Subject: Pipe inspection crawler for our vans

Hello,

We fit out inspection vans for drainage contractors and want a crawler camera system to build into them: a steerable vehicle that carries the camera through the sewer, a powered cable reel and an operator's console. We need 120 systems a year and are aiming at a works cost of about 12,000 dollars each.

The vehicle works in round sewers of 450 to 700 mm bore, on 200 m of cable, and drives at 15 m/min. The camera has to sit on the pipe's centre line. The bore doesn't change during a run. The camera must look at least 90 degrees away from straight ahead, toward any point of the wall, in full HD and by its own light. Some contractors will add a lamp of up to 1 kg next to it.

Sewers flood, so vehicle and camera must be IP68. Our acceptance test puts gas at 1 bar into the vehicle and at 5 bar into the camera. A jammed vehicle gets pulled out by its cable with up to 2 kN. If the vehicle fails, the reel must bring it home. If the power fails, the crew must be able to do that by hand. The distance shown should be right to within 0.5 m at full length, and nobody has a hand free to lay the cable.

In the van, the reel gets a bay 400 mm wide, 600 mm high and 1,150 mm deep, not counting plugged-in leads. The inverter leaves 480 W at 230 V for the whole system. The console hangs on a VESA 100 plate. One person lifts the vehicle, so it may weigh 16 kg at most. Two people carry the reel, so 60 kg is the limit there.

Please tell us what you would propose.

Regards,
Purchasing, van outfitting

The designer's answer:

**What 200 m of cable asks of the vehicle**

The cable sets most of the numbers. I choose a 7.5 mm tether with two 1.5 mm² conductors and an aramid core; 200 m weigh 14 kg. Dragged at a friction of 0.5, that is 14 × 9.81 × 0.5 = 69 N. The vehicle can only pull what its tyres grip.

The conductors have 4.7 ohm there and back. A 24 V feed could deliver at most 24² / (4 × 4.7) = 31 W, and the vehicle needs about 120 W at its peak. At 54 V the limit is 155 W, so 54 V goes down the tether and is converted in the hull.

**Weight where it grips**

I estimate the vehicle at 14 kg. At a friction of 0.6 it pulls 14 × 9.81 × 0.6 = 82 N, which is 13 N more than the tether's drag. An aluminium hull would be the usual choice, but it would take off about 2.7 kg and leave 66 N, too little. So the hull is milled from brass and nickel-plated, and its weight does useful work. Lid and side covers are hard-anodised aluminium.

The vehicle steers by driving its two sides differently. A motor at each wheel would need four motors and four reducers. I use one 30 W brushless motor a side, with 66:1 planetary and 2:1 bevel gearing. Five 30-tooth spur gears of module 1.25 join the two axles; with three idlers between them, both wheels turn the same way. Each side gives 4 Nm, so both give 2 × 4 / 0.0675 = 118 N, more than the grip. If one wheel takes the whole 5.5 Nm peak, a tooth carries 5.5 / 0.01875 = 293 N, or about 110 MPa at its root, which suits 42CrMo4: quenched and tempered, it bears about 200 in teeth that bend both ways.

The 135 mm tyres are conical, because they stand in a round pipe. One mould serves 480 tyres a year, and the rubber is bonded to the hub in it.

**Putting the camera on the centre line**

In a 450 mm pipe the centre lies 117 mm above the axles, and in a 700 mm pipe 258 mm. A parallelogram lift with 152 mm arms swings from 15 degrees below level to 50 above. It carries the camera axis from 110 to 265 mm and keeps it level.

A motorised lift would adjust under way, but the bore is constant during a run, and a further motor, reducer and seal cost money. The crew sets this lift by hand. Two M6 screws clamp the arms through curved slots of 44 mm radius. Camera, head block, arms and a 1 kg lamp stay under 3 kg, or at most 3 × 9.81 × 0.152 = 4.5 Nm. At 2.5 kN a screw and a friction of 0.15, the inner faces alone hold 2 × 2500 × 0.15 × 0.044 = 33 Nm.

**Looking anywhere under 5 bar**

The barrel rotates endlessly on a crossed roller bearing, with a slip ring in the fixed spindle. The head swivels 118 degrees each way between two prongs, against a stop pin. Together they reach any point of the wall.

Rotation has 0.7 Nm. Even 0.9 kg lying 5 mm off the axis needs only 0.04 Nm; the rest is for the 25 mm shaft seal. The swivel's 0.28 Nm overcomes 70 N of drag from the O-rings on its 8 mm trunnions. Both drags must be measured under pressure. Friction in gears and seals alone holds these axes.

Gas at 5 bar pushes on the 62 mm joint between barrel and fork with 1,510 N. Four M3 screws share it, at 75 MPa. The shaft seal sees 236 N and sits between a shoulder and a circlip. In the hull, 1 bar loads each of a side cover's eight M3 screws with about 108 N.

**A reel that winds, counts and hauls**

The 200 m make about 245 turns, nine nested layers, and reach a diameter of 320 mm between 370 mm flanges. A belt from the drum turns a self-reversing screw, which moves the tether 7.5 mm for each turn of the drum, exactly its thickness.

Counting drum turns would be cheapest, but a turn is 0.65 m on the first layer and 0.98 m on the last. A separate wheel measures the tether itself, at 382 mm a turn and 144 counts. Its groove bends the tether's middle to 60.75 mm, above the 56 mm (7.5 diameters) that I allow.

The drum has 19 Nm: 183 N on the first layer and 122 N on the last. A dead vehicle with locked wheels at 200 m needs 82 + 69 = 151 N, just when the drum is nearly empty. Near the manhole it needs little more than 82 N. Without power, a knob releases the motor's brake and a 180 mm crank turns the drum.

**Made without tooling**

At 120 systems a year and this price, moulds and castings don't pay, apart from the tyre. Hull, covers and the camera's metal parts are milled or turned. The reel is a frame of 20 mm square bars between two laser-cut 5 mm side plates, closed with 2 mm sheet. The corner caps, camera bumpers and console grip are printed in nylon. Motors, bearings, seals, slip rings, bevel gears, sockets, supply and computer are bought.

**Leads that can't be swapped**

The tail socket takes the tether's 54 V, and the nose socket gives the camera 12 V. Their keys are 2 and 3 mm wide, so the tether's plug can't go into the nose. The lift's lead runs inside the base and tower, then over to the head block. In the reel, leads are clipped along the side plates, clear of the belts, and a hood shuts the board off from the wet drum.

**Building and opening it**

Each axle is a cartridge with bearings, circlip and seal. Two cartridges and the gears go on a side cover, and the covers close the hull after the motors are in. Lift, camera and wheels follow. The reel is built up on its left plate, bar by bar; the drum drops into slack belts, and the right plate closes it. Changing a belt means taking the left plate off, which I accept for a simple frame.

**Check against the brief**

- Bore 450 to 700 mm, camera centred: met, with 7 mm to spare at each end.
- Cable of 200 m: met; the way down the manhole and the last turns on the drum come off the reach. Grip on wet pipe is to be tested, as 13 N is a thin margin.
- Speed: met by calculation, to be timed. In a 450 mm pipe the conical tyres touch at a radius of about 65 mm, where 15 m/min takes 0.25 / 0.065 = 3.85 rad/s, or 221 degrees a second. The drive motors are wound for 233, which gives 15.9 m/min there; a winding for 212 would give only about 14.5. The 5% to spare is for soft tyres and the motors' own spread. The faster winding draws about a tenth more current, 1.4 A at 4 Nm, and the limit of 2 A a motor keeps the vehicle's peak at 120 W. The drum takes in 26 m/min on its first layer.
- View: met, 118 degrees and endless rotation. Full HD comes from the bought imager and can be recorded, but the screen shows only 1280 x 800, so live full HD stays open until a 1920 x 1080 one replaces it; the picture over 200 m of cable is to be tested. Light is to be tested: eighteen LEDs in the fork light the pipe ahead but don't swivel with the head, so sideways only its own four 3 mm LEDs light the wall.
- Extra lamp: missed so far; the clamps hold 1 kg, but its bracket and supply are still open. The bracket must take the place of the cap on the head block's port, carry the cap's fill valve and let a sealed lead through. The supply can be sized once you tell us the lamps' wattage, but only up to about 10 W: the tether's feed trips at 3.5 A, where 3.5 × (54 − 3.5 × 4.7) = 131 W arrive, and the vehicle's peak takes 120 W. A stronger lamp must bring its own battery.
- IP68, 1 bar and 5 bar: the screws hold by calculation, at 75 MPa where even A2-50 yields at 210; tightness is to be tested.
- 2 kN on the cable: the tail tube's thinnest neck, 97 mm², sees at most 21 MPa, and its steel yields at 190 or more. The potted tether end is to be pull-tested. The reel itself pulls with 337 N at most, so this takes a separate winch.
- Hauling home: met by calculation with the reel as far as the foot of the manhole, to be tested, but only over a roller there, which I must still add. Round the pipe's bare edge, at a friction of 0.5, the 151 N become 331 N, and the drum has 183 N. Lifting the vehicle out takes 137 N against the full drum's 122 N, so that needs a rope. So that nobody has to climb down, an M12 eye stands on the rear of the lift base, which comes back first. A telescopic pole, packed with the system, sets the rope's hook in its 30 mm opening from the street, which is to be tested. The first pull, straight up, bends the eye's shank with 137 × 0.02775 = 3.8 Nm, or about 40 MPa. By hand it is missed in a closed bay, as the crank goes in from the left and 42 mm of free width leave it no room. With the left side open for the crank, and the back for the brake's knob, it takes about 90 N at the crank plus the gearmotor's drag, to be tested. Can you give the bay a left wall that comes off, with room to crank beside it, and a hatch at the back? If not, the reel must stand on locking slides that bring it clear of the bay and to which it stays strapped; they have to be worked out.
- Distance within 0.5 m: to be tested after calibration.
- Cable laid without a hand: met by the level wind.
- Bay: met, 358 mm wide over the arm's locking knob, 530 high and 1,008 deep with the arm down.
- Power: met without the extra lamp if the supply's efficiency, to be measured, is above 405 / 480 = 84%; 7.5 A at 54 V is 405 W, or 450 W from the inverter at 90% efficiency. With the lamp the tether may take 3.5 A, and 8 A need all 480 W, so the reel motor's peak of 3.9 A must then be limited further.
- VESA 100: met, with four M4 holes 100 mm apart.
- Mass: vehicle about 14 kg, 15 with the extra lamp, and reel about 52 kg, within the limits but to be weighed. The whole system comes to about 69 kg against my own budget of 60.5; the 8.5 kg too many must come off the reel, as the vehicle needs its weight, and how is to be worked out.
- Cost: not costed, so the 12,000 dollars aren't shown; I need quotes for all parts before release. The hand-set lift, two drive motors and tool-free parts serve it.

One weakness remains outside the cabinet. The guide roller bends the tether's middle to 33.75 mm, only 4.5 diameters. A larger roller would make the arm bulky, so under load the tether should leave nearly level and go down the manhole over a top roller of at least 105 mm. I pack one of 110 mm with the system. The reel must also stay strapped down, as a hard steep pull can tip it.

The model below doesn't yet contain the extra lamp's bracket and supply, the roller for the manhole's foot, the full HD screen, the reel's saving of 8.5 kg or, should the bay stay closed, the reel's slides. I won't release it until these are settled. The top roller and the pole are packed loose and aren't modelled.

design.py (build123d, millimetres) builds the pieces and their assembly, and ends with product, the parts list, where each made piece names the folder of its shop programs. Part 1 of 6:

FILE: design.py
"""Sewer inspection system: four-wheel crawler with hand-set lift and pan-and-rotate camera, motor reel, console."""

import functools
from math import acos, atan2, cos, degrees, dist, hypot, pi, radians, sin, tan

from build123d import *


# ---------------------------------------------------------------- standard sizes
PITCH = {1.6: 0.35, 2: 0.4, 2.5: 0.45, 3: 0.5, 4: 0.7, 5: 0.8, 6: 1.0, 8: 1.25, 12: 1.75}  # ISO 261, coarse
CLEARANCE = {1.6: 1.8, 2: 2.4, 2.5: 2.9, 3: 3.4, 4: 4.5, 5: 5.5, 6: 6.6}  # ISO 273, medium
CORD, GROOVE_W, GROOVE_D, GROOVE_LAND = 1.5, 2.0, 1.15, 1.2  # ISO 3601 O-ring cord and its groove
BOND = 0.02  # the play of a bearing that is set with retaining compound

# ---------------------------------------------------------------- hull; origin between the axles, at their height
WHEEL_R, AXLE_X = 67.5, 75
HULL_X, HULL_Y, HULL_LOW, HULL_TOP = 106, 34, -34, 46
GEAR_ROOM_R, DECK_Z, LEDGE_Z = 21, 25, 28
BAY_L, BAY_W, BAY_R, BAY_FLOOR_L, WELL_X, WELL_Z = 176, 36, 6.5, 126, 81, 10
LID_L, LID_W, LID_T, LID_SCREW_Y = 200, 58, 4, 25
LID_SCREWS = [(x, y) for x in (-94, -42, 14, 68) for y in (-LID_SCREW_Y, LID_SCREW_Y)]
BASE_SCREWS = [(x, y) for x in (-76, 92) for y in (-LID_SCREW_Y, LID_SCREW_Y)]
BOARD_SCREWS = [(x, y) for x in (-68, 68) for y in (-12, 12)]
BOARD_T, MAIN_BOARD = 1.6, (146, 34)
LINE_PLUG_X, MOTOR_PLUG_AT = 59, (42, -7)  # flat plugs on the main board, which face its ends; the second of each pair is opposite
COVER_T, COVER_EDGE, COVER_SCREW_Z = 6, 2, 27.5
COVER_SCREWS = [(x, z) for x in (-98, -37.5, 37.5, 98) for z in (-COVER_SCREW_Z, COVER_SCREW_Z)]
COVER_DOWELS = [(0, -COVER_SCREW_Z), (0, COVER_SCREW_Z)]
NOSE_Z, TAIL_Z, VALVE_AT, SOCKET_THREAD = 0, -8, (0, 33), 20

# ---------------------------------------------------------------- wheel drive; z runs outward from the crawler's middle plane
GEAR_M, GEAR_TEETH, GEAR_W, GEAR_Z, BACKLASH = 1.25, 30, 6, 27.3, 0.1
IDLER_X = [k * GEAR_M * GEAR_TEETH for k in (-1, 0, 1)]
IDLER_PIN_D, IDLER_PIN_DEPTH, IDLER_JOURNAL_D, IDLER_BUSH_D, IDLER_BUSH_Z = 8, 4.5, 10, 14, 27.9  # ISO 2795 bush, H7 once it is pressed in
BEVEL_M, BEVEL_TEETH, MOTOR_Z = 1.25, (15, 30), 13.3
BEVEL_FRONT, PINION_FRONT = 6.2, 10.9  # from the apex, in modules
MOTOR_D, MOTOR_L, MOTOR_PCD, BRACKET_Z, BRACKET_LOW, MOTOR_FLANGE_T = 26, 88, 19, (20, 38), -20, 4
MOTOR_FACE = BRACKET_Z[1] + MOTOR_FLANGE_T
PINION_BEARING, PINION_BEARING_Z = (10, 19, 5), (BRACKET_Z[0], 31)  # two 6800 take the teeth's force, and the motor's shaft only the torque
PINION_SPACER_Z, PINION_CLIP_Z = PINION_BEARING_Z[0] + PINION_BEARING[2], PINION_BEARING_Z[1] + PINION_BEARING[2] + 0.05
BRACKET_SCREWS, BRACKET_DOWELS = [(24.5, 12.5), (33.5, 5.3)], [(24, 4.3), (34, 14.5)]  # from the axle, from the middle plane
MOTOR_FLANGE_SCREWS = [(-8.5, 15), (8.5, -15)]
GEAR_WASHER_Z = MOTOR_Z + BEVEL_M * BEVEL_FRONT
HOUSING_D, HOUSING_Z, HOUSING_END, HOUSING_PCD, HOUSING_RING = 52, HULL_Y + COVER_T, 84, 34, 43.5
AXLE_D, AXLE_HEX, AXLE_START, AXLE_END = 12, 10, GEAR_WASHER_Z + 0.2, 106.5
BEARING_D, BEARING_W, BEARING_Z, SEAL_W = 24, 6, (43, 67), 7  # a 6901 at the gears
WHEEL_BEARING, WHEEL_CLIP_D = (15, 28, 7), 29.4  # a 6902 and a lip seal 15 x 28 x 7 at the wheel, which is clamped against their journal's end
HUB_Z, HUB_WEB, HUB_D, HUB_BORE, DISH_D, DISC_D, WHEEL_FACE = 85, 107, 50, 26, 42, 80, 145
HUB_MOUTH_D, AXLE_LEAD_IN = 11.8, 1.3  # they lead the hexagons together
TYRE_Z, TYRE_SEAT_D, TYRE_TEETH, NOTCH_W, NOTCH_DEPTH = 120, 76, 40, 5, 5.5
TYRE_W = WHEEL_FACE - TYRE_Z - 1

# ---------------------------------------------------------------- connectors; z runs outward from the hull's end face
NUT_Z, NUT_END, NUT_THREAD, CORE_THREAD, CORE_END = 4.5, 18, 26, 20, 26
TAIL_KEY_W, NOSE_KEY_W = 2, 3  # the wider key keeps the tether's 54 V plug out of the nose's 12 V socket
CORE_COLLAR_Z, CORE_STEP_D, CORE_STEP_Z, CORE_SEAL_BORE = 15, 22, NUT_END + 0.5, 20.4  # the tail tube bottoms on the step and leaves the nut free
FLUTES, FLUTE_R, FLUTE_DEPTH, FLUTE_Z = 8, 5, 1.2, 9
NOSE_NUT_D, NOSE_D, NOSE_FLATS, NOSE_END, NOSE_LEAD_Z = 42, 39, 36, 50, 34
NOSE_SCREW_Z, NOSE_STEP_Z, NOSE_RING_Z, NOSE_CORE_END = 21, 23.8, 26, 28  # the nose plug slides on its core, is aimed, and is locked by two set screws
TAIL_NUT_D, TAIL_D, TAIL_END, TAIL_GROOVES, GLAND_D, GLAND_END = 32, 26, 140, (70, 76, 82), 31, 186
HOOK_HOLE_D, HOOK_HOLE_Z = 4, 167
TETHER_D, LEAD_D = 7.5, 6
LEAD_THREAD, LEAD_SEAT_D, LEAD_GLAND_L, LEAD_SEAT_DEPTH, LEAD_SEAL_L, LEAD_SPOT_D = 10, 9, 6, 10.5, 5.2, 13  # the gland squeezes its sleeve by 0.7
LEAD_GLAND_BORE = LEAD_D + 0.3
BLOCK_GLAND_NECK, BLOCK_GLAND_HEAD = 11, 4.5  # the neck brings the hexagon out of the head block's hollow back

# ---------------------------------------------------------------- lift
BASE_X, BASE_Y, BASE_TOP, BASE_EDGE, TOWER_Y = (-96, 110), 29.5, 78, 1.5, 21
ARM_PIVOT, LINK_STEP, ARM_L, ARM_RISE, LIFT_STROKE = (80, 130), (29, 34), 152, 40, 55
LIFT_RISE = 10  # the slot runs on under the clamp washer, which makes 65 degrees in all
ARM_T, ARM_END_R, LINK_W, ARM_Y, BRIDGE_AT = 6, 7, 13, 22, 108
SLOT_R, SLOT_W, SLOT_START, CLAMP_D, CLAMP_T = 44, 6.2, 18, 22, 7
PIN_D, BUSH_D, PIN_Y = 6, 8, 28.2
LEAD_Z, LEAD_RISER_X, BASE_GROMMET_D, BASE_WALL = 67, 52, 9, 7
HOIST_Z = 77  # the lifting eye on the base's rear; it leaves the fill valve free
BLOCK_FRONT, BLOCK_LOW, BLOCK_TOP, BLOCK_EDGE, CAMERA_Z = -46, -7, 45, 2, 19
PORT_X, PORT_THREAD, BLOCK_LEAD_X, BLOCK_LEAD_Z, LOCK_X, CAP_R, CAP_T = -4, 18, 9.5, 10, -39.5, 21, 3

# ---------------------------------------------------------------- camera; z runs forward from the head block, x is up
SPIGOT_D, SPIGOT_L, NECK_D, NECK_FLATS, NECK_SEAL_D = 30, 20, 42, 38, 25
SPIGOT_STEP, SPIGOT_TIP_D, SPIGOT_RING_Z = 11, 26, -16.5  # the O-ring lies on a thinner tip, which passes clear of the lock screw's hole
LEAD_IN_D, LEAD_IN_ANGLE = 29.4, 30  # the cone before the O-ring's bore
KEY_R, KEY_L = 17.6, 12  # a dowel, half in the neck, finds its hole before the contacts meet
INSERT_D, INSERT_FLANGE, INSERT_PEG_R, INSERT_PIN_L = 16, 1.5, 10.1, 4.5
SOCKET_DEPTH = SPIGOT_L + 2 * INSERT_FLANGE + 0.5
COLLAR_D, COLLAR_Z, CONE_Z, BARREL_D, BARREL_Z, BARREL_END, BARREL_BORE = 48, 14, 29, 76, 45, 72, 62
BARREL_SEAL_D, BARREL_SEAL_Z, SEAL_CLIP_D, CLIP_T, CLIP_GROOVE = 35, 17.5, 37, 1.5, 1.6  # the seal lies between a DIN 472 circlip and a shoulder
ROLLER_BEARING, ROLLER_Z, SPINDLE_THREAD = (20, 36, 8), 26, 18  # RAU2008
SPINDLE_TAIL_D, SPINDLE_TAIL_BORE, SPINDLE_TAIL_Z, SPINDLE_SCREW_Z = 15, 10, (4, 15), 6.3  # a set screw in the neck locks the spindle by its plain tail
SLIP_RING_D, SLIP_RING_L, SLIP_FLANGE_D, SLIP_FLANGE_T, SPINDLE_PCD, ROTOR_GROMMET_D = 12.5, 20, 22, 0.8, 18, 8
SMALL_M, SPINDLE_TEETH, PINION_TEETH, SPINDLE_GEAR_Z = 0.5, 50, 18, (41, 46)
PINION_BORE, PINION_FLAT, PINION_W, PINION_HUB_L = 3.05, 1.28, 6, 3
HUB_BEARING, SHAFT_BEARING = (5, 8, 2.5), (3, 6, 2)  # MR85 and MR63, one on each side of the pinion
PINION_PLATE_Z, PINION_PLATE_T, PINION_PLATE_PCD, PINION_ROOM_D = 37.5, 3, 42.8, 48
TURN_MOTOR_R, TURN_MOTOR_ANGLE = SMALL_M * (SPINDLE_TEETH + PINION_TEETH) / 2, 135
CARRIER_Z, CARRIER_T, CARRIER_PCD, CAMERA_BOARD_D, CAMERA_BOARD_Z = 49, 4, 55, 60, 57
CAMERA_BOARD_SCREWS = [(15, 15), (-15, -15)]
CAMERA_PLUGS = {"line": (-0.5, -8), "rotation": (2, 13), "swivel": (20, 0), "imager": (-23, -1), "head lamp": (-23, -8.4), "top lamp": (1, 21.5), "bottom lamp": (0, -21.5)}
SLACK_X, SLACK_D, SLACK_DEPTH = 4, 20, 21  # a room in the fork for its leads' service loops
FORK_D, FORK_W, FORK_Z, FORK_ROOT, SWIVEL_Z, FORK_GAP, DOME_R, PRONG_R = 70, 44, 78, 96, 119, 28, 20, 13.5
FORK_SCREWS = [(x, y) for x in (-21, 21) for y in (-27.4, 27.4)]
PORT_Z, PORT_SCREW_X, SWIVEL_MOTOR_X, SWIVEL_MOTOR_FACE = 89, 22, 23, 19
SWIVEL_BEARING, SWIVEL_BEARING_Z = (4, 10, 4), (10.7, 14.7)  # two MR104 carry the swivel pinion
SWIVEL_PASS_D, SWIVEL_SHIM = 8.8, (8, 10, 0.3)  # the motor holds their outer rings, through a shim, on the shoulder that sets the mesh
TRUNNION_D, TRUNNION_SEAT_D, TRUNNION_BEARING_X, TRUNNION_COLLAR_X, PLUG_X, PLUG_THREAD, PLUG_L = 8, 12, 16, 18.5, 32.6, 20, 5
TRUNNION_START, TRUNNION_BORE, TRUNNION_LAND_D = 4.5, 4.8, 8.05
TRUNNION_RINGS, TRUNNION_CORD, TRUNNION_GROOVE = (11.6, 14.85), 1, (6.4, 1.3)  # one O-ring rests in the head, the other turns in the fork
TRUNNION_FLATS = [(3.4, TRUNNION_START, 9), (2, SWIVEL_MOTOR_X + SMALL_M * BEVEL_FRONT, 28.6)]  # off the axis, from, to
LAMP_Y, LAMP_W, LAMP_L, LAMP_DEPTH, LAMP_WINDOW_T, LAMP_BOARD_T = 29.2, 12.6, 30, 4.6, 2, 1.0
LAMP_LEAD_Y, LAMP_STEP, LAMP_ROWS = -4, 4.9, (-0.3, 3.3)
LAMP_STRINGS = [[(column * LAMP_STEP, LAMP_ROWS[row]) for column, row in string] for string in (((-2, 0), (-2, 1), (-1, 1)), ((-1, 0), (0, 1), (1, 0)), ((2, 0), (2, 1), (1, 1)))]
LAMP_RESISTORS, LAMP_PAD_X = [(-6.2, -3.7), (0, LAMP_ROWS[0]), (6.2, -3.7)], 2.5
BUMPER_SCREWS, BUMPER_SEAT = [(20, -18.2), (20, 18.2)], 5
HEAD_R, HEAD_X, HEAD_FRONT, HEAD_SCREW_X, GASKET_T, FACE_FRONT, FACE_W = 22, 13.7, 14, 6.8, 0.5, 20.5, 31
HEAD_POCKET, HEAD_POCKET_Z, THRUST_WASHER, THRUST_X = (17, 23), 6, (8.5, 14, 1), 12.95
SWIVEL_RANGE, STOP_PIN_D, STOP_PIN_X, STOP_PIN_PROUD, STOP_TRACK_R, STOP_TRACK_X = 118, 4, -11.6, 3.5, 17.5, -9.3
FACE_BACK = HEAD_FRONT + 0.8 * GASKET_T  # the gasket is squeezed by a fifth
FACE_SCREWS = [(x, y) for x in (-10.6, 10.6) for y in (-11.5, 11.5)]
FACE_LEDS = [(x, y) for x in (-4.2, 4.2) for y in (-9, 9)]
FACE_SCREW_Z, WINDOW_D, WINDOW_T = 16, 14, 1.5

# ---------------------------------------------------------------- reel; x across, y from the front backward, z up from its underside
REEL_X, REEL_L, REEL_H, PLATE_T, SKIN, FOOT_H, BEND_R = 160, 600, 480, 5, 2, 8, 2.5
NOSE = [(0, SKIN), (0, 120), (-72, 172, 40), (-72, 260), (-14, 312)]
STRIP = [(-25, 400), (-25, 442), (12, REEL_H), (69.5, REEL_H)]
SEAMS = (70, 330)
RAIL, RAIL_HOLE_X, RAIL_CROSS_X, RAIL_DOWEL = 20, 140, 125, (6, 6)  # a dowel in the left plate clocks each rail
RAIL_LOW, RAIL_HIGH = SKIN + RAIL / 2, REEL_H - SKIN - RAIL / 2
HANDLE_Y, HANDLE_H = (205, 322), 42
CORNER_RAILS = [(12, RAIL_LOW), (588, RAIL_LOW), (588, RAIL_HIGH), (82, RAIL_HIGH)]
TOP_RAILS = [(y, RAIL_HIGH) for y in (*HANDLE_Y, 350)]
STRIP_RAILS = [(45, RAIL_HIGH), (-13, 414)]
APRON_SCREWS, NOSE_SCREW_X, MIDDLE_SCREWS = (20, 60), 138, [(0, HANDLE_Y[1]), (0, CORNER_RAILS[2][0])]
APRON_BLOCK_L = 28  # short blocks take the apron's lower screws and leave the cable way free
HOOD = [(470, SKIN + 0.3), (470, 70), (530, 118), (594, 118), (594, 132)]  # it shuts board, inlet and earth studs off from the wet drum
LOW_RAILS = [(325, RAIL_LOW), (HOOD[0][0] + SKIN + RAIL / 2, RAIL_LOW), (545, HOOD[2][1] - SKIN - RAIL / 2)]  # for the floor and the hood
EYE_X = 80  # two straps from the eyes to the van's floor take the drum's pull
TRIM, CAP_L, CAP_WALL, PANEL_X = 14, 24, 3.5, 152.5
FRONT_COVER_SCREWS = [(84, 34), (84, 446), (318, 34), (318, 230), (318, 446)]
REAR_COVER_SCREWS = [(342, 34), (342, 230), (342, 446), (586, 34), (586, 446)]
TRIM_STARTS, TRIM_END, TRIM_SCREW_Y, TRIM_SCREW_Z = (24.5, 94.5), 575.5, 200, 8
VENT_Y, VENT_Z, VENT_STEP, VENT_W = (100, 310), 206, 16, 5
WINDOW_Y, WINDOW_Z, PANE_T, POST, POST_SCREW_Z, PANE_SCREW_Z = -14, (314, 400), 3, 15, (344, 370), (328, 386)
CABLE_Z, ARM_SLOT_START, ARM_SLOT_TOP, GUARD_Z = 234, 9, 216, 275
CABLE_SLOT = (142, 227, 9)  # half its width, its lower edge, and how far it runs up the apron: with the slot's rod out, the tail plug passes
SWITCH_X, DIAL_X, STOP_X, DISPLAY_X, STRIP_MIDDLE = -135, 14, 56, 122, 26
ROD_D, GUIDE_ROD, SLOT_ROD, GUIDE_PIVOT, GUIDE_STOP = 16, (20, 280), (-61, 246.5), (-34, 162), (-4, 186)
SLOT_SILL = (NOSE[3][0] + SKIN + ROD_D / 2, CABLE_Z - (TETHER_D + ROD_D) / 2 - 0.25)  # the rod that the tether slides over, clear of the sheet's edge
GUIDE_X, GUIDE_T, GUIDE_W, GUIDE_TAIL, GUIDE_L, GUIDE_DROP, GUIDE_TIE, GUIDE_SWING = 144, 6, 32, 95, 300, 9, 130, 40
TAIL_UNDERSIDE = 6  # the tail is relieved to clear the nose
LOCK_R, LOCK_PIN_D, LOCK_STROKE = 22, 6, 6  # the index plunger holds the arm down or up
ROLLER_D, RIM_D, RIM_W, END_BLOCK_T, END_BLOCK_SCREW, KNOB_D, KNOB_L, KNOB_AT = 60, 74, 12, 12, 26, 33, 45, (10, 37)
TIE_END_D, TIE_END_L, GUIDE_TIE_D = 34, 24, 28
DRUM_AT, DRUM_X, FLANGE_D, FLANGE_T, CORE_D, CORE_T, PACK_D = (365, 240), 101.5, 370, 5, 200, 2, 320
TIE_D, DRUM_HUB_D, DRUM_HUB_T, DRUM_HUB_PCD, DRUM_SPIGOT_D, DRUM_LEAD_R, SLIP_PIN_R = 12, 70, 6, 54, 20, 20, 50
TIE_PCD, DRUM_SEAT_X = CORE_D - 2 * CORE_T - TIE_D - 0.6, DRUM_X + FLANGE_T + DRUM_HUB_T
TETHER_ENTRY, TETHER_CLAMP_R, TETHER_CLAMP, TETHER_CLAMP_SCREW, TETHER_SQUEEZE = DRUM_X - 20, 58, (30, 40, 12), 9.5, 0.7
CRANK_HEX, CRANK_DEPTH, CRANK_L, CRANK_Z, CRANK_CLIP_X, CRANK_OFF, SHAFT_HOLE_D = 10, 15, 180, 380, 55, 13, 22
SEAT_D, SEAT_FLAT, JOURNAL_D, JOURNAL_X, UNIT_BOLTS = 20, 8.5, 17, 141.5, 56  # KFL003 flange bearings
UNIT_RING_D, UNIT_SET_Z = 25, 2.5  # the inner ring
SLIP_POST_END = REEL_X - JOURNAL_X + 25
WIND_AT, WIND_D, WIND_LEAD, WIND_TRAVEL, WIND_NUT_D = (55, 340), 30, 22.5, 97.5, 44
BELT_PITCH, PULLEY_W, DRIVE_TEETH, WIND_TEETH, DRIVE_X, WIND_X = 5, 15, (20, 60), (24, 72), -110.5, -125.5  # HTD 5M, belts of 800 and 900
WIND_HUB_L = JOURNAL_X + WIND_X  # the wind pulleys' hubs reach to the bearings' inner rings
PULLEY_SCREW_ANGLE, PULLEY_SCREW_SINK = 22.5, 5.5  # four M5 clamp the drum's pulley to the hub's flange
REEL_MOTOR_AT, REEL_MOTOR_X, MOTOR_SPACER_R, MOTOR_SPACER_ANGLE, REEL_MOTOR_PCD = (115, 77.5), -104.5, 46, 78, 48
BELT_T, BELT_TAKE_UP, REEL_MOTOR_L, REEL_SHAFT_D, REEL_SHAFT_FLAT = 2.2, 4, 210, 12, 5
TENSION_AT, TENSION_BEARING, TENSION_THROW = (220, 324.5), (20, 42, 12), 5  # a bearing on an eccentric post presses the wind belt's back
TENSION_CLIP, TENSION_TIP_L = (19, 1.2), 4  # a DIN 471 circlip keeps the bearing on the post: its groove's diameter and its thickness
TENSION_SCREW, TENSION_X = (TENSION_AT[0] + TENSION_THROW, TENSION_AT[1]), WIND_X - PULLEY_W + 1.5
CARRIAGE_X, CARRIAGE_T, CARRIAGE_LEG_W, PINCH_R, SHEAVE_W = 8, 16, 42, 16, 15
COUNTER_R, COUNTER_RIM, COUNTER_Y = 57, 3, 67  # the counter wheel keeps the tether's least bend radius; it hangs between the guide arm's stop and the motor plate
PINCH_SEAT_D, PINCH_TYRE_W, NIP = 18, 12, 1.5  # the foam tyre presses the tether on the counter wheel, which it also wraps on its way down to the drum's underside
COUNTER_BEARING, COUNTER_BEARING_Z, SENSOR_D, SENSOR_L, SENSOR_PCD, SENSOR_WALL = (10, 22, 6), (0, -7), 30, 25, 23, 6  # the wheel runs on two 6900 on the tension sensor's journal
MAGNET_RING, ENCODER_R, ENCODER_L = (42, 52, 1.5), 23.5, 30
TETHER_BEND_R, TOP_LAYER_R = COUNTER_R + TETHER_D / 2, (PACK_D - TETHER_D) / 2
COUNTER_AT, PINCH_AT = (COUNTER_Y, CABLE_Z - TETHER_BEND_R), (COUNTER_Y, CABLE_Z + TETHER_D / 2 + PINCH_R - NIP)
EYE_Y, EYE_Z, EYE_ROLLER_D, EYE_ROLLER_L = -10, 220, 24, 30  # two upright rollers, 8 apart, lead the tether straight into the counter wheel
EYE_ROLLER_X, EYE_BLOCK_W, EYE_BLOCK_H, EYE_SCREW_STEP = CARRIAGE_X + CARRIAGE_T / 2, 24, 18, 14
SUPPLY_Y, SUPPLY, REEL_BOARD_AT, REEL_BOARD = 250, (262, 125, 44), (55, 535), (170, 80)
SUPPLY_SCREWS = [(x, y) for x in (-120, 120) for y in (-45, 45)]
REEL_BOARD_SCREWS = [(x, y) for x in (-80, 0, 80) for y in (-35, 35)]
REEL_PLUGS = {"supply": (-66, -33), "motor": (18, -33), "motor bus": (33, -34), "tether": (58, -32), "console": (-58, 33), "encoder": (-28, 34), "sensor": (-12, 34), "display": (13, 34), "dial": (30, 34),
              "stop": (48, 34)}
STANDOFF_L, DRAINS = 10, [(x, y) for x in (-60, 60) for y in (150, 400)]
RUN_TOP, RUN_BACK, RUN_LOW, CLIP_BORE, CLIP_REACH = 446, 572, 45, 12.4, 12  # the leads are clipped along the side plates, mains on the left, well outside the belts
CLIPS = [*[(y, RUN_TOP - CLIP_REACH, 90) for y in (130, 270, 450)], *[(RUN_BACK + CLIP_REACH, z, 180) for z in (380, 200)], *[(y, RUN_LOW - CLIP_REACH, 90) for y in (290, 430)]]
GROMMET_D, GROMMET_X, TETHER_GROMMET_X = 18, 145, 113
INLET_AT, CONSOLE_SOCKET_AT, RELEASE_AT = (-50, 60), (-110, 60), (125, 260)
BACK_STUDS, STRIP_STUD_X, LUG_T = [(x, 102) for x in (-78, -94, -110, -126)], -95, 0.8  # one earth wire to a stud

# ---------------------------------------------------------------- console; z toward the user, origin in the middle of the glass
BEZEL_X, BEZEL_Y, BEZEL_T, BEZEL_R, BEZEL_WALL = (-163, 199), (-129, 105), 12, 14, 4
GLASS, GLASS_T, SCREEN = (300, 190), 2, (272, 172)
BACK_T, BACK_WALL, VESA, VESA_BOSS, COMPUTER_BOSS = 34, 3, 100, 4, 7
BACK_SCREWS = [(x, y) for x in (-152, 18, 188) for y in (-124, 100)]
COMPUTER_AT, COMPUTER_SCREWS = (10, -12), [(x, y) for x in (-68, 68) for y in (-46, 46)]  # 3.5 inch board
SPREADER, SPREADER_T, HEAT_PAD_T = (70, 50), 6, 1.2  # the heat spreader under the board squeezes a pad by 0.2 onto the aluminium back
STICK_AT, KEYPAD_AT, STATUS_AT, BUTTONS_AT = (174, 66), (175, -16), (183, 91), [(83, -108), (118, -108)]
GRIP_X, GRIP_Y, GRIP_FRONT, GRIP_STICK_Y, GRIP_PAD_Y, GRIP_SCREW_Y = -213, (-112, 91), -20, 70, -26, (-70, 30)
GLAND_AT = (-100, -29)
DATA_PORTS, CONSOLE_BOARD_AT, CONSOLE_BOARD = [(-72, -27), (-20, -27)], (130, -12), (70, 110)
CONSOLE_BOARD_SCREWS = [(x, y) for x in (-30, 30) for y in (-50, 50)]
CONSOLE_PLUGS = {"lead": (0, -48), "computer": (-30, 8), "grip keypad": (-30, 33), "grip stick": (-12, 50), "stick": (12, 50), "lamp": (30, 34), "keypad": (30, 14), "button 1": (30, -38), "button 2": (30, -26)}

# ---------------------------------------------------------------- where things stand
TOP, BASE = (Align.CENTER, Align.CENTER, Align.MAX), (Align.CENTER, Align.CENTER, Align.MIN)
TO_X, FROM_X, TO_Y, FROM_Y, DOWN = Rot(0, 90, 0), Rot(0, -90, 0), Rot(-90, 0, 0), Rot(90, 0, 0), Rot(180, 0, 0)
SIDE_TURNS = [FROM_Y, Rot(0, 0, 180) * FROM_Y]
APEX = Pos(-AXLE_X, 0, MOTOR_Z)
BRACKET_SCREW_PLACES, BRACKET_DOWEL_PLACES = ([turn * Pos(x - AXLE_X, DECK_Z, z) * TO_Y for turn in SIDE_TURNS for x, z in places] for places in (BRACKET_SCREWS, BRACKET_DOWELS))
SOCKET_PLACES = [Pos(-HULL_X, 0, NOSE_Z) * FROM_X, Pos(HULL_X, 0, TAIL_Z) * TO_X]
VALVE_PLACE = Pos(HULL_X, *VALVE_AT) * TO_X
NOSE_GLAND, BLOCK_GLAND = Pos(NOSE_FLATS / 2, 0, NOSE_LEAD_Z) * TO_X, Pos(BLOCK_LEAD_X, 0, BLOCK_LEAD_Z) * TO_X
NOSE_SCREWS = [Pos(0, 0, NOSE_SCREW_Z) * turn for turn in (FROM_Y, TO_Y)]
SPINDLE_SCREW = Pos(0, 0, SPINDLE_SCREW_Z) * TO_Y
LINK_PIVOT = (ARM_PIVOT[0] + LINK_STEP[0], ARM_PIVOT[1] + LINK_STEP[1])
ARM_ANGLE = 180 - ARM_RISE
ACROSS = Location(Plane.YZ)  # x backward, y up, z to the reel's right


def polar(r, angle, centre=(0, 0)):
    return centre[0] + r * cos(radians(angle)), centre[1] + r * sin(radians(angle))


def ring(diameter, count, start=45):
    """Places evenly spaced on a pitch circle."""
    return [Pos(*polar(diameter / 2, start + k * 360 / count)) for k in range(count)]


def on_slope(a, b, along):
    """A place on the reel's skin, so far from a toward b; its z points out of the cabinet."""
    angle = degrees(atan2(b[1] - a[1], b[0] - a[0]))
    return Pos(0, *polar(along, angle, a)) * Rot(angle, 0, 0)


BLOCK_PIVOT = polar(ARM_L, ARM_ANGLE, ARM_PIVOT)
CLAMP_AT = polar(SLOT_R, ARM_ANGLE + SLOT_START + LIFT_STROKE, ARM_PIVOT)
TURN_MOTOR_AT = polar(TURN_MOTOR_R, TURN_MOTOR_ANGLE)
APRONS, PANEL = [on_slope(*NOSE[3:], along) for along in APRON_SCREWS], on_slope(*STRIP[1:3], STRIP_MIDDLE)
UNDER_APRON, ANCHOR_PLACE = [at * Pos(0, 0, -SKIN - RAIL / 2) for at in APRONS], Pos(0, *CORNER_RAILS[1])
RAIL_PLACES = [UNDER_APRON[1], *[Pos(0, y, z) for y, z in (*TOP_RAILS, *LOW_RAILS, *STRIP_RAILS, CORNER_RAILS[0], *CORNER_RAILS[2:])]]
RAIL_DOWELS = [tuple((at * Pos(0, *RAIL_DOWEL)).position)[1:] for at in (*RAIL_PLACES, ANCHOR_PLACE)]
HIDDEN_RAILS = [*[tuple(at.position)[1:] for at in UNDER_APRON], *TOP_RAILS, *LOW_RAILS]
FRONT_SCREW_PLACES = [row * Pos(k * x, 0) for row, x in ((Pos(0, 0, RAIL_LOW) * FROM_Y, RAIL_CROSS_X), (Pos(0, NOSE[3][0], SLOT_SILL[1]) * FROM_Y, NOSE_SCREW_X), *[(at, RAIL_HOLE_X) for at in APRONS]) for k in (-1, 1)]
HOOD_SCREW_PLACES = [row * Pos(k * x, 0) for row, x in ((Pos(0, HOOD[0][0], RAIL_LOW) * FROM_Y, RAIL_CROSS_X), (Pos(0, LOW_RAILS[2][0], HOOD[2][1]), RAIL_HOLE_X)) for k in (-1, 1)]
HOOD_GROMMET_PLACES = [*[Pos(x, HOOD[0][0], RUN_LOW) * FROM_Y for x in (-GROMMET_X, TETHER_GROMMET_X, GROMMET_X)], *[Pos(k * GROMMET_X, RUN_BACK, HOOD[2][1]) for k in (-1, 1)]]
TETHER_CLAMP_PLACE = Rot(0, 0, 45) * Pos(TETHER_CLAMP_R, 0)
EYE_SCREWS = [(k * EYE_SCREW_STEP / 2, -EYE_BLOCK_H / 2) for k in (-1, 1)]
SENSOR_SCREWS = ring(SENSOR_PCD, 3, -90)
TETHER_LEAVES = degrees(atan2(DRUM_AT[1] - COUNTER_AT[1], DRUM_AT[0] - COUNTER_AT[0]) + acos((TETHER_BEND_R + TOP_LAYER_R) / dist(COUNTER_AT, DRUM_AT)))  # where it leaves the counter wheel for the full drum
LOCK_AT = polar(LOCK_R, -GUIDE_SWING / 2, GUIDE_PIVOT)
GUIDE_LIMIT = polar(TAIL_UNDERSIDE + ROD_D / 2, -GUIDE_SWING - 90, polar(GUIDE_TAIL - 10, -GUIDE_SWING, GUIDE_PIVOT))
RODS = [GUIDE_ROD, SLOT_ROD, GUIDE_STOP, GUIDE_LIMIT, GUIDE_PIVOT]
UNIT_SCREWS = [(y, z + k * UNIT_BOLTS / 2) for y, z in (DRUM_AT, WIND_AT) for k in (-1, 1)]
MOTOR_SPACERS = [polar(MOTOR_SPACER_R, MOTOR_SPACER_ANGLE + 90 * k) for k in range(4)]
TRIM_SCREWS = [((start + TRIM_END) / 2 + k * TRIM_SCREW_Y, z) for start, z in zip(TRIM_STARTS, (TRIM_SCREW_Z, REEL_H - TRIM_SCREW_Z)) for k in (-1, 1)]


# ---------------------------------------------------------------- sketches and holes
def outline(points, plane=Plane.XY):
    """A closed outline through (u, v); a third number rounds that corner or, if negative, chamfers it."""
    corners = []
    for before, (u, v, *edge), after in zip([points[-1], *points], points, [*points[1:], points[0]]):
        if edge and edge[0] < 0:
            corners += [polar(-edge[0], degrees(atan2(p[1] - v, p[0] - u)), (u, v)) for p in (before, after)]
        else:
            corners.append((u, v))
    with BuildSketch(plane) as s:
        Polygon(*corners, align=None)
        for u, v, *edge in points:
            if edge and edge[0] > 0:
                fillet(s.vertices().sort_by_distance((u, v, 0))[0], edge[0])
    return s.sketch


def half_section(points):
    """The half section (r, z) of a round piece."""
    return outline(points, Plane.XZ)


def box_outline(u, v, radius=0, plane=Plane.XY):
    return outline([(u[0], v[0], radius), (u[1], v[0], radius), (u[1], v[1], radius), (u[0], v[1], radius)], plane)


def rounded(length, width, radius, z=0):
    return box_outline((-length / 2, length / 2), (-width / 2, width / 2), radius, Plane.XY.offset(z))


def hexagon(across_flats, z=0):
    with BuildSketch(Plane.XY.offset(z)) as s:
        RegularPolygon(across_flats / 2, 6, major_radius=False)
    return s.sketch


def flatted(d, flat, z=0):
    """A circle with one flat, so far from its middle, toward +x."""
    with BuildSketch(Plane.XY.offset(z)) as s:
        Circle(d / 2)
        with Locations((flat + d / 2, 0)):
            Rectangle(d, d, mode=Mode.SUBTRACT)
    return s.sketch


def drilled(d, depth):
    Cylinder(d / 2, depth, align=TOP, mode=Mode.SUBTRACT)


def tapped(size, depth):
    """A blind thread, with the core hole running on under it."""
    drilled(size, depth)
    drilled(size - PITCH[size], depth + 2 * PITCH[size])


def countersunk(size, depth):
    """For an ISO 10642 screw."""
    drilled(CLEARANCE[size], depth)
    Cone(size / 2, 1.12 * size, 0.62 * size, align=TOP, mode=Mode.SUBTRACT)


def gland_seat(depth):
    """M10 x 1 for the lift lead's gland, the seat of its sleeve, and the lead's hole"""
    drilled(LEAD_THREAD, LEAD_GLAND_L + 1.5)
    drilled(LEAD_SEAT_D, LEAD_SEAT_DEPTH)
    drilled(LEAD_D + 0.3, depth)


def eased(d, size):
    """Chamfers the mouth of a hole."""
    Cone(d / 2, d / 2 + size, size, align=TOP, mode=Mode.SUBTRACT)


def cut_flats(across_flats, start, end, turn=0):
    """Leaves a hexagon between two heights."""
    with BuildSketch(Plane.XY.offset(start)) as s:
        Circle(across_flats)
        RegularPolygon(across_flats / 2, 6, major_radius=False, rotation=turn, mode=Mode.SUBTRACT)
    extrude(s.sketch, amount=end - start, mode=Mode.SUBTRACT)


def groove(length, width, radius, z):
    """An O-ring groove round an opening of that size."""
    with BuildSketch(Plane.XY.offset(z)) as s:
        for step, mode in ((GROOVE_LAND + GROOVE_W, Mode.ADD), (GROOVE_LAND, Mode.SUBTRACT)):
            if 2 * radius == width:
                SlotOverall(length + 2 * step, width + 2 * step, mode=mode)
            else:
                RectangleRounded(length + 2 * step, width + 2 * step, radius + step, mode=mode)
    return s.sketch


def half_tooth(module, teeth, r, backlash):
    """Half the angle that a 20 degree involute tooth takes at radius r."""
    involute = lambda a: tan(a) - a
    base = module * teeth / 2 * cos(radians(20))
    return degrees((pi * module / 2 - backlash) / (module * teeth) + involute(radians(20)) - involute(acos(min(base / r, 1))))


def spur_outline(module, teeth, backlash, z=0):
    pitch_r = module * teeth / 2
    root, tip = pitch_r - 1.25 * module, pitch_r + module
    foot = max(root, pitch_r * cos(radians(20)))
    with BuildSketch(Plane.XY.offset(z)) as s:
        with BuildLine():
            for k in range(teeth):
                at = lambda r, side, k=k: polar(r, k * 360 / teeth + side * half_tooth(module, teeth, r, backlash))
                for side in (-1, 1):
                    ThreePointArc(at(foot, side), at((foot + tip) / 2, side), at(tip, side))
                    if foot > root:
                        Line(at(root, side), at(foot, side))
                ThreePointArc(at(tip, -1), at(tip, 0), at(tip, 1))
                ThreePointArc(at(root, 1), polar(root, (k + 0.5) * 360 / teeth), at(root, -1, k + 1))
        make_face()
    return s.sketch


def sheet_section(path):
    """The section of a bent skin whose outer face follows path (y, z), with the sheet on its right."""
    heading = [atan2(b[1] - a[1], b[0] - a[0]) for a, b in zip(path, path[1:])]
    outer, inner = [], []
    for (y, z, *radius), come, go in zip(path, [heading[0], *heading], [*heading, heading[-1]]):
        turn, r = (go - come + pi) % (2 * pi) - pi, radius[0] if radius else BEND_R
        outer.append((y, z, turn and r + SKIN * (turn < 0)))
        inner.append((*polar(SKIN / cos(turn / 2), degrees(come + turn / 2) - 90, (y, z)), turn and r + SKIN * (turn > 0)))
    return outline(outer + inner[::-1], Plane.YZ)


# ---------------------------------------------------------------- standard and bought parts
@functools.cache
def make_screw(head, d, length):
    """A socket screw: "cap" ISO 4762, "button" ISO 7380, "countersunk" ISO 10642 or "set" ISO 4026."""
    r, lead = d / 2, -0.1 * d
    cap_r = {1.6: 3, 2: 3.8, 2.5: 4.5, 3: 5.5, 4: 7, 5: 8.5, 6: 10}[d] / 2
    top, key, crown = {
        "cap": (d, 0.8 * d, [(r, 0), (cap_r, 0), (cap_r, d, lead)]),
        "button": (0.55 * d, 0.62 * d, [(r, 0), (0.95 * d, 0), (0.95 * d, 0.25 * d, 0.2 * d), (0.42 * d, 0.55 * d)]),
        "countersunk": (0, 0.62 * d, [(r, -0.62 * d), (1.12 * d, 0)]),
        "set": (0, 0.5 * d, [(r, 0)]),
    }[head]
    with BuildPart() as p:
        revolve(half_section([(0, -length), (r, -length, lead), *crown, (0, top)]), Axis.Z)
        extrude(hexagon(key, top), amount=-0.42 * d, mode=Mode.SUBTRACT)
    return p.part


@functools.cache
def make_sleeve(bore, outside, length):
    """A washer, plain bush or spacer."""
    with BuildPart() as p:
        Cylinder(outside / 2, length, align=BASE)
        Cylinder(bore / 2, length, align=BASE, mode=Mode.SUBTRACT)
    return p.part


def make_dowel(d=3, length=10):
    with BuildPart() as p:
        revolve(half_section([(0, 0), (d / 2, 0, -d / 10), (d / 2, length, -d / 10), (0, length)]), Axis.Z)
    return p.part


@functools.cache
def make_inner_ring(bore, outside, width):
    race, edge = round(bore + 0.32 * (outside - bore), 1) / 2, -0.02 * (outside - bore) - 0.07
    with BuildPart() as p:
        revolve(half_section([(bore / 2, 0, edge), (race, 0), (race, width), (bore / 2, width, edge)]), Axis.Z)
    return p.part


@functools.cache
def make_outer_ring(bore, outside, width):
    """The outer ring of a bearing, with its rolling elements and shields."""
    race, land = round(bore + 0.32 * (outside - bore), 1) / 2 + 0.03, outside / 2 - 0.13 * (outside - bore)
    edge = -0.02 * (outside - bore) - 0.07
    with BuildPart() as p:
        revolve(half_section([(race, 0.3), (land, 0.3), (land, 0), (outside / 2, 0, edge), (outside / 2, width, edge), (land, width), (land, width - 0.3), (race, width - 0.3)]), Axis.Z)
    return p.part


def make_lip_seal(shaft, outside, width):
    """For a DIN 3760 seat, with one lip against the water and one against the gas; the lips are drawn 0.2 into the shaft."""
    r, big, web = shaft / 2, outside / 2 + 0.12, width / 2 - 0.8
    half = [(r + 0.4, 2.8), (r - 0.2, 1.8), (r + 1.2, 1), (r + 1.8, 1), (r + 1.8, web), (big - 1.4, web), (big - 1.4, 0), (big, 0)]
    with BuildPart() as p:
        revolve(half_section(half + [(x, width - z) for x, z in half[::-1]]), Axis.Z)
    return p.part


def make_circlip(groove_d, thickness):
    """DIN 472, as it sits in its groove."""
    with BuildPart() as p:
        Cylinder(groove_d / 2, thickness, align=BASE)
        Cylinder(groove_d / 2 - 2.4, thickness, align=BASE, mode=Mode.SUBTRACT)
        Box(groove_d, groove_d / 4, thickness, align=(Align.MIN, Align.CENTER, Align.MIN), mode=Mode.SUBTRACT)
    return p.part


def make_shaft_circlip(groove_d, thickness):
    """DIN 471, as it sits in its groove."""
    with BuildPart() as p:
        add(make_sleeve(groove_d, groove_d + 3.2, thickness))
        Box(groove_d, groove_d / 4, thickness, align=(Align.MIN, Align.CENTER, Align.MIN), mode=Mode.SUBTRACT)
    return p.part


def make_o_ring(bore, cord=CORD):
    with BuildPart() as p:
        Torus((bore + cord) / 2, cord / 2)
    return p.part


def make_laid_o_ring(length, width, radius):
    """An O-ring as it lies in the groove round an opening of that size."""
    step = GROOVE_LAND + GROOVE_W / 2
    with BuildSketch() as middle:
        if 2 * radius == width:
            SlotOverall(length + 2 * step, width + 2 * step)
        else:
            RectangleRounded(length + 2 * step, width + 2 * step, radius + step)
    path = middle.sketch.wire()
    with BuildPart() as p:
        with BuildSketch(Plane(path @ 0, z_dir=path % 0)):
            Circle(CORD / 2)
        sweep(path=path)
    return p.part

def make_gearmotor(d, length, shaft, pilot=None, screws=None):
    """The case of a gearmotor, behind its face at z = 0; screws: size, pitch circle, count, first angle."""
    with BuildPart() as p:
        gearing = 0.42 * length
        revolve(half_section([(0, -length), (d / 2, -length, -d / 20), (d / 2, -gearing - 0.6), (d / 2 - 0.3, -gearing - 0.3), (d / 2, -gearing), (d / 2, 0), (0, 0)]), Axis.Z)
        if pilot:
            Cylinder(pilot[0] / 2, pilot[1], align=BASE)
        Cylinder(shaft / 2 + 0.02, 2 * shaft, mode=Mode.SUBTRACT)
        if screws:
            with Locations(*ring(*screws[1:])):
                drilled(screws[0], 2 * screws[0])
    return p.part


def make_motor_shaft(d, length, flat_from):
    with BuildPart() as p:
        with Locations((0, 0, -d + 0.05)):
            Cylinder(d / 2, flat_from + d - 0.05, align=BASE)
        extrude(flatted(d, 5 * d / 12, flat_from), amount=length - flat_from)
    return p.part


def make_bevel(module, teeth, mate, front, back, hub_d, bore, phase=0):
    """A straight bevel gear with its apex at the origin; bore: its sketch."""
    cone, inner = atan2(teeth, mate), 0.7
    virtual = teeth / cos(cone)
    back_r, cone_l = module * virtual / 2, module * hypot(teeth, mate) / 2

    def on_back_cone(height, side=0):
        r = back_r + height * module
        a = radians(side * half_tooth(module, virtual, r, 0.16 * module))
        rise = r * cos(a) - back_r
        return Vector(cone_l * sin(cone) + rise * cos(cone), r * sin(a), cone_l * cos(cone) - rise * sin(cone))

    heights = (-1.5, -0.5, 0.2, 0.95)
    corners = [on_back_cone(h, -1) for h in heights] + [on_back_cone(h, 1) for h in heights[::-1]]
    tooth = Solid.make_loft([Wire.make_polygon([c * f for c in corners]) for f in (0.99, inner + 0.01)], ruled=True)
    root, heel = on_back_cone(-1.25), on_back_cone(-2.2)
    rim = [(root.X * inner - 0.4 * module, front), (root.X * inner, root.Z * inner), (root.X, root.Z), (heel.X, heel.Z)]
    hub = [(min(hub_d / 2, heel.X - 0.01), heel.Z)] if back > heel.Z else []
    with BuildPart() as p:
        revolve(half_section([(0, front), *rim, *hub, (hub[0][0], back), (0, back)]), Axis.Z)
        with PolarLocations(0, teeth, start_angle=phase):
            add(tooth)
        extrude(bore, amount=back, mode=Mode.SUBTRACT)
    return p.part


def make_bevel_pinion():
    """Its long hub is ground to k5 for the bearings."""
    journal = PINION_BEARING[0]
    with BuildPart() as p:
        add(make_bevel(BEVEL_M, *BEVEL_TEETH, BEVEL_M * PINION_FRONT, BRACKET_Z[1] + 0.5, journal + 0.01, flatted(6.03, 2.52), 180))
        with Locations((0, 0, PINION_CLIP_Z)):
            add(make_sleeve(journal - 0.4, journal + 1, 1.1), mode=Mode.SUBTRACT)
    return p.part


def make_swivel_pinion():
    journal, _, width = SWIVEL_BEARING
    with BuildPart() as p:
        add(make_bevel(SMALL_M, *BEVEL_TEETH, SMALL_M * PINION_FRONT, SWIVEL_BEARING_Z[1] + width, 5.4, flatted(2.03, 0.85)))
        with Locations((0, 0, SWIVEL_BEARING_Z[0])):
            add(make_sleeve(journal - BOND, 2 * journal, 2 * width), mode=Mode.SUBTRACT)
    return p.part


def make_socket(key_w):
    """Eight-pole bulkhead socket, IP68, with its own O-rings and a key for the plug."""
    with BuildPart() as p:
        revolve(half_section([(0, -12), (7, -12), (7, -10), (SOCKET_THREAD / 2, -10, -0.8), (SOCKET_THREAD / 2, 0), (15, 0), (15, 4, -0.5), (NUT_THREAD / 2, 4), (NUT_THREAD / 2, 12, -0.6), (9, 12), (9, 2), (0, 2)]), Axis.Z)
        with Locations(*[Pos(0, 0, 2) * at for at in ring(10, 8)]):
            drilled(1.5, 4)
        extrude(box_outline((8, 9.5), (-key_w / 2, key_w / 2), plane=Plane.XY.offset(2)), amount=9)
    return p.part


def plug_core(key_w, spigot):
    """Its crimp contacts are pushed in last and can be drawn again, so a bare lead threads through glands and holes; spigot: the half section behind its collar."""
    with BuildPart() as p:
        revolve(half_section([(0, 2.3), (8.95, 2.3, -0.6), (8.95, 12), (12.35, 12), (12.35, CORE_COLLAR_Z), (CORE_STEP_D / 2, CORE_COLLAR_Z), *spigot, (7, spigot[-1][1]), (7, 16), (0, 16)]), Axis.Z)
        extrude(box_outline((7.9, 9.5), (-key_w / 2 - 0.03, key_w / 2 + 0.03)), amount=11.5, mode=Mode.SUBTRACT)
    return p.part


def make_plug_core():
    step, thread, root = CORE_STEP_D / 2, CORE_THREAD / 2, CORE_SEAL_BORE / 2 - GROOVE_D
    return plug_core(TAIL_KEY_W, [(step, CORE_STEP_Z), (root, CORE_STEP_Z), (root, CORE_STEP_Z + GROOVE_W), (thread, CORE_STEP_Z + GROOVE_W), (thread, CORE_END, -0.6)])


def make_nose_core():
    """The core for an angled body: a plain spigot with a groove for set screws and, further in, one for the O-ring."""
    step, tip, root = CORE_STEP_D / 2, CORE_SEAL_BORE / 2 - 0.05, CORE_SEAL_BORE / 2 - GROOVE_D
    notch = lambda r, floor, z, width: [(r, z - width / 2), (floor, z - width / 2), (floor, z + width / 2), (r, z + width / 2)]
    return plug_core(NOSE_KEY_W, [*notch(step, step - 1, NOSE_SCREW_Z, 3.2), (step, NOSE_STEP_Z, -0.3), (tip, NOSE_STEP_Z), *notch(tip, root, NOSE_RING_Z, GROOVE_W), (tip, NOSE_CORE_END, -0.3)])


def make_insert(pins):
    """An eight-pole insert with crimp pins or sockets; its flange lies on z = 0, and a peg under it clocks it."""
    with BuildPart() as p:
        Cylinder(INSERT_D / 2 - 0.025, 8.5, align=TOP)
        Cylinder(11.5, INSERT_FLANGE, align=BASE)
        with Locations((INSERT_PEG_R, 0)):
            Cylinder(1, 1.8, align=TOP)
        with Locations(*[Pos(0, 0, INSERT_FLANGE) * at for at in ring(10, 8)]):
            if pins:
                Cylinder(0.5, INSERT_PIN_L, align=BASE)
            else:
                drilled(1, INSERT_PIN_L)
    return p.part


def make_fill_valve():
    with BuildPart() as p:
        revolve(half_section([(0, -7), (4, -7, -0.5), (4, 0), (5.5, 0), (5.5, 2, -0.6), (0, 2)]), Axis.Z)
        extrude(hexagon(4, 2), amount=-2, mode=Mode.SUBTRACT)
    return p.part


def make_flanged_bush(bore, outside, length, flange_d, flange_t):
    """The flange lies below z = 0."""
    with BuildPart() as p:
        revolve(half_section([(bore / 2, -flange_t, -0.2), (flange_d / 2, -flange_t), (flange_d / 2, 0), (outside / 2, 0), (outside / 2, length, -0.3), (bore / 2, length)]), Axis.Z)
    return p.part


def make_panel_nut(thread):
    with BuildPart() as p:
        extrude(hexagon(thread + 4), amount=-3)
        drilled(thread, 3)
    return p.part


def make_panel_part(thread, depth, crown):
    """A round part that a nut holds in a panel; crown: its half section in front of the panel."""
    with BuildPart() as p:
        revolve(half_section([(0, -depth), (thread / 2, -depth, -0.6), (thread / 2, 0), *crown]), Axis.Z)
    return p.part


def make_snap_in(width, height, depth, face):
    """A square part that snaps into a panel; face: its rocker, window or recess (width, height, rise)."""
    with BuildPart() as p:
        Box(width, height, depth, align=TOP)
        extrude(rounded(width + 4, height + 4, 2), amount=2.5)
        extrude(rounded(*face[:2], 1.5, 2.5), amount=face[2], mode=Mode.ADD if face[2] > 0 else Mode.SUBTRACT)
        barbs = [(-width / 2 - 0.6, -SKIN - 0.05), (width / 2 + 0.6, -SKIN - 0.05), (width / 2, -SKIN - 5), (-width / 2, -SKIN - 5)]
        extrude(outline(barbs, Plane.XZ), amount=4, both=True)
    return p.part


def make_shoulder_screw(length):
    """ISO 7379, shoulder 8, thread M6; the shoulder stands on z = 0."""
    with BuildPart() as p:
        revolve(half_section([(0, -11), (3, -11, -0.6), (3, 0), (3.99, 0), (3.99, length), (6.5, length), (6.5, length + 5.5, -0.5), (0, length + 5.5)]), Axis.Z)
        extrude(hexagon(4, length + 5.5), amount=-3, mode=Mode.SUBTRACT)
    return p.part


def make_standoff():
    with BuildPart() as p:
        extrude(hexagon(5.5), amount=STANDOFF_L)
        Cylinder(1.5, STANDOFF_L, align=BASE, mode=Mode.SUBTRACT)
    return p.part


def make_cable_clip():
    """Rubber-lined P-clip; its screw is the origin."""
    r = CLIP_BORE / 2 + 1
    with BuildPart() as p:
        extrude(box_outline((-5, CLIP_REACH), (-5, 5)), amount=2)
        with Locations(Pos(CLIP_REACH, 0, r) * TO_Y):
            Cylinder(r, 10)
            Cylinder(CLIP_BORE / 2, 10, mode=Mode.SUBTRACT)
        Cylinder(CLEARANCE[4] / 2, 2, align=BASE, mode=Mode.SUBTRACT)
    return p.part


def make_lashing_eye(d=8):
    """DIN 580, M8 or M12."""
    k = d / 8
    with BuildPart() as p:
        revolve(half_section([(0, -13 * k), (4 * k, -13 * k, -0.8 * k), (4 * k, 0), (10 * k, 0), (10 * k, 6 * k, -1.5 * k), (0, 6 * k)]), Axis.Z)
        with Locations(Pos(0, 0, 18.5 * k) * TO_Y * Rot(0, 0, 90)):
            Torus(14 * k, 4 * k)
    return p.part


def make_shaft_plug():
    """Its shank is 0.4 larger than the side plate's hole."""
    r = SHAFT_HOLE_D / 2
    with BuildPart() as p:
        revolve(half_section([(0, 0), (r - 2, 0), (r - 2, -4.5), (r + 0.2, -4.5, -0.6), (r + 0.2, 0), (r + 2, 0), (r + 2, 2, 1.5), (0, 2)]), Axis.Z)
    return p.part


def make_crank():
    """Its arm lies along x, its hexagon points to +y and its grip to -y."""
    with BuildPart() as p:
        Cylinder(CRANK_HEX / 2, CRANK_L, rotation=(0, 90, 0))
        with Locations(Pos(-CRANK_L / 2, 0) * TO_Y):
            Cylinder(9, 18)
            add(extrude(hexagon(CRANK_HEX - 0.1), amount=55, mode=Mode.PRIVATE))
        with Locations(Pos(CRANK_L / 2, 0) * FROM_Y):
            add(revolve(half_section([(0, -8), (8, -8, -1), (8, 12), (11, 30), (11, 90, 6), (0, 90)]), Axis.Z, mode=Mode.PRIVATE))
    return p.part


def make_crank_clip():
    """Nylon tool clip that snaps into a 6 mm hole."""
    r = CRANK_HEX / 2
    with BuildPart() as p:
        revolve(half_section([(0, -SKIN - 4), (2.4, -SKIN - 4), (3.4, -SKIN - 0.05), (2.9, -SKIN - 0.05), (2.9, 0), (5, 0), (5, 2), (3, 2), (3, CRANK_OFF - r), (0, CRANK_OFF - r)]), Axis.Z)
        Box(1.6, 8, SKIN + 4, align=TOP, mode=Mode.SUBTRACT)
        with Locations(Pos(0, 0, CRANK_OFF) * FROM_X):
            Cylinder(r + 1.5, 10)
            Cylinder(r, 10, mode=Mode.SUBTRACT)
            Box(2 * r, 2 * r - 1.2, 10, align=(Align.MIN, Align.CENTER, Align.CENTER), mode=Mode.SUBTRACT)
    return p.part


def make_counter_display():
    with BuildPart() as p:
        add(make_snap_in(62, 28, 25, (52, 18, -1)))
        with Locations((-20, -12.5, 2.5), (20, -12.5, 2.5)):
            Cylinder(2.2, 1, align=BASE)
    return p.part


def make_stop_button():
    with BuildPart() as p:
        add(make_panel_part(22, 40, [(13, 0), (13, 9), (8, 9), (8, 14), (15, 17), (15, 28, 5), (0, 29)]))
        extrude(rounded(28, 28, 2), amount=7)
    return p.part


def make_lock_nut():
    """ISO 7040 M6."""
    with BuildPart() as p:
        extrude(hexagon(10), amount=5.2)
        Cylinder(4.7, 7, align=BASE)
        Cylinder(3, 7, align=BASE, mode=Mode.SUBTRACT)
    return p.part


def make_weld_stud():
    """ISO 13918 PT M4 x 10; its flange lies below z = 0."""
    with BuildPart() as p:
        revolve(half_section([(0, -LUG_T), (2.75, -LUG_T), (2.75, 0), (2, 0), (2, 10 - LUG_T, -0.4), (0, 10 - LUG_T)]), Axis.Z)
    return p.part


def make_earth_nut():
    with BuildPart() as p:
        extrude(hexagon(7), amount=3.2)
        Cylinder(2, 3.2, align=BASE, mode=Mode.SUBTRACT)
    return p.part


def make_ring_lug():
    with BuildPart() as p:
        Cylinder(4, LUG_T, align=BASE)
        extrude(box_outline((-2, 2), (-14, 0)), amount=LUG_T)
        with Locations(Pos(0, -8, 2.2) * FROM_Y):
            Cylinder(2.2, 6, align=BASE)
        Cylinder(2.15, LUG_T, align=BASE, mode=Mode.SUBTRACT)
    return p.part
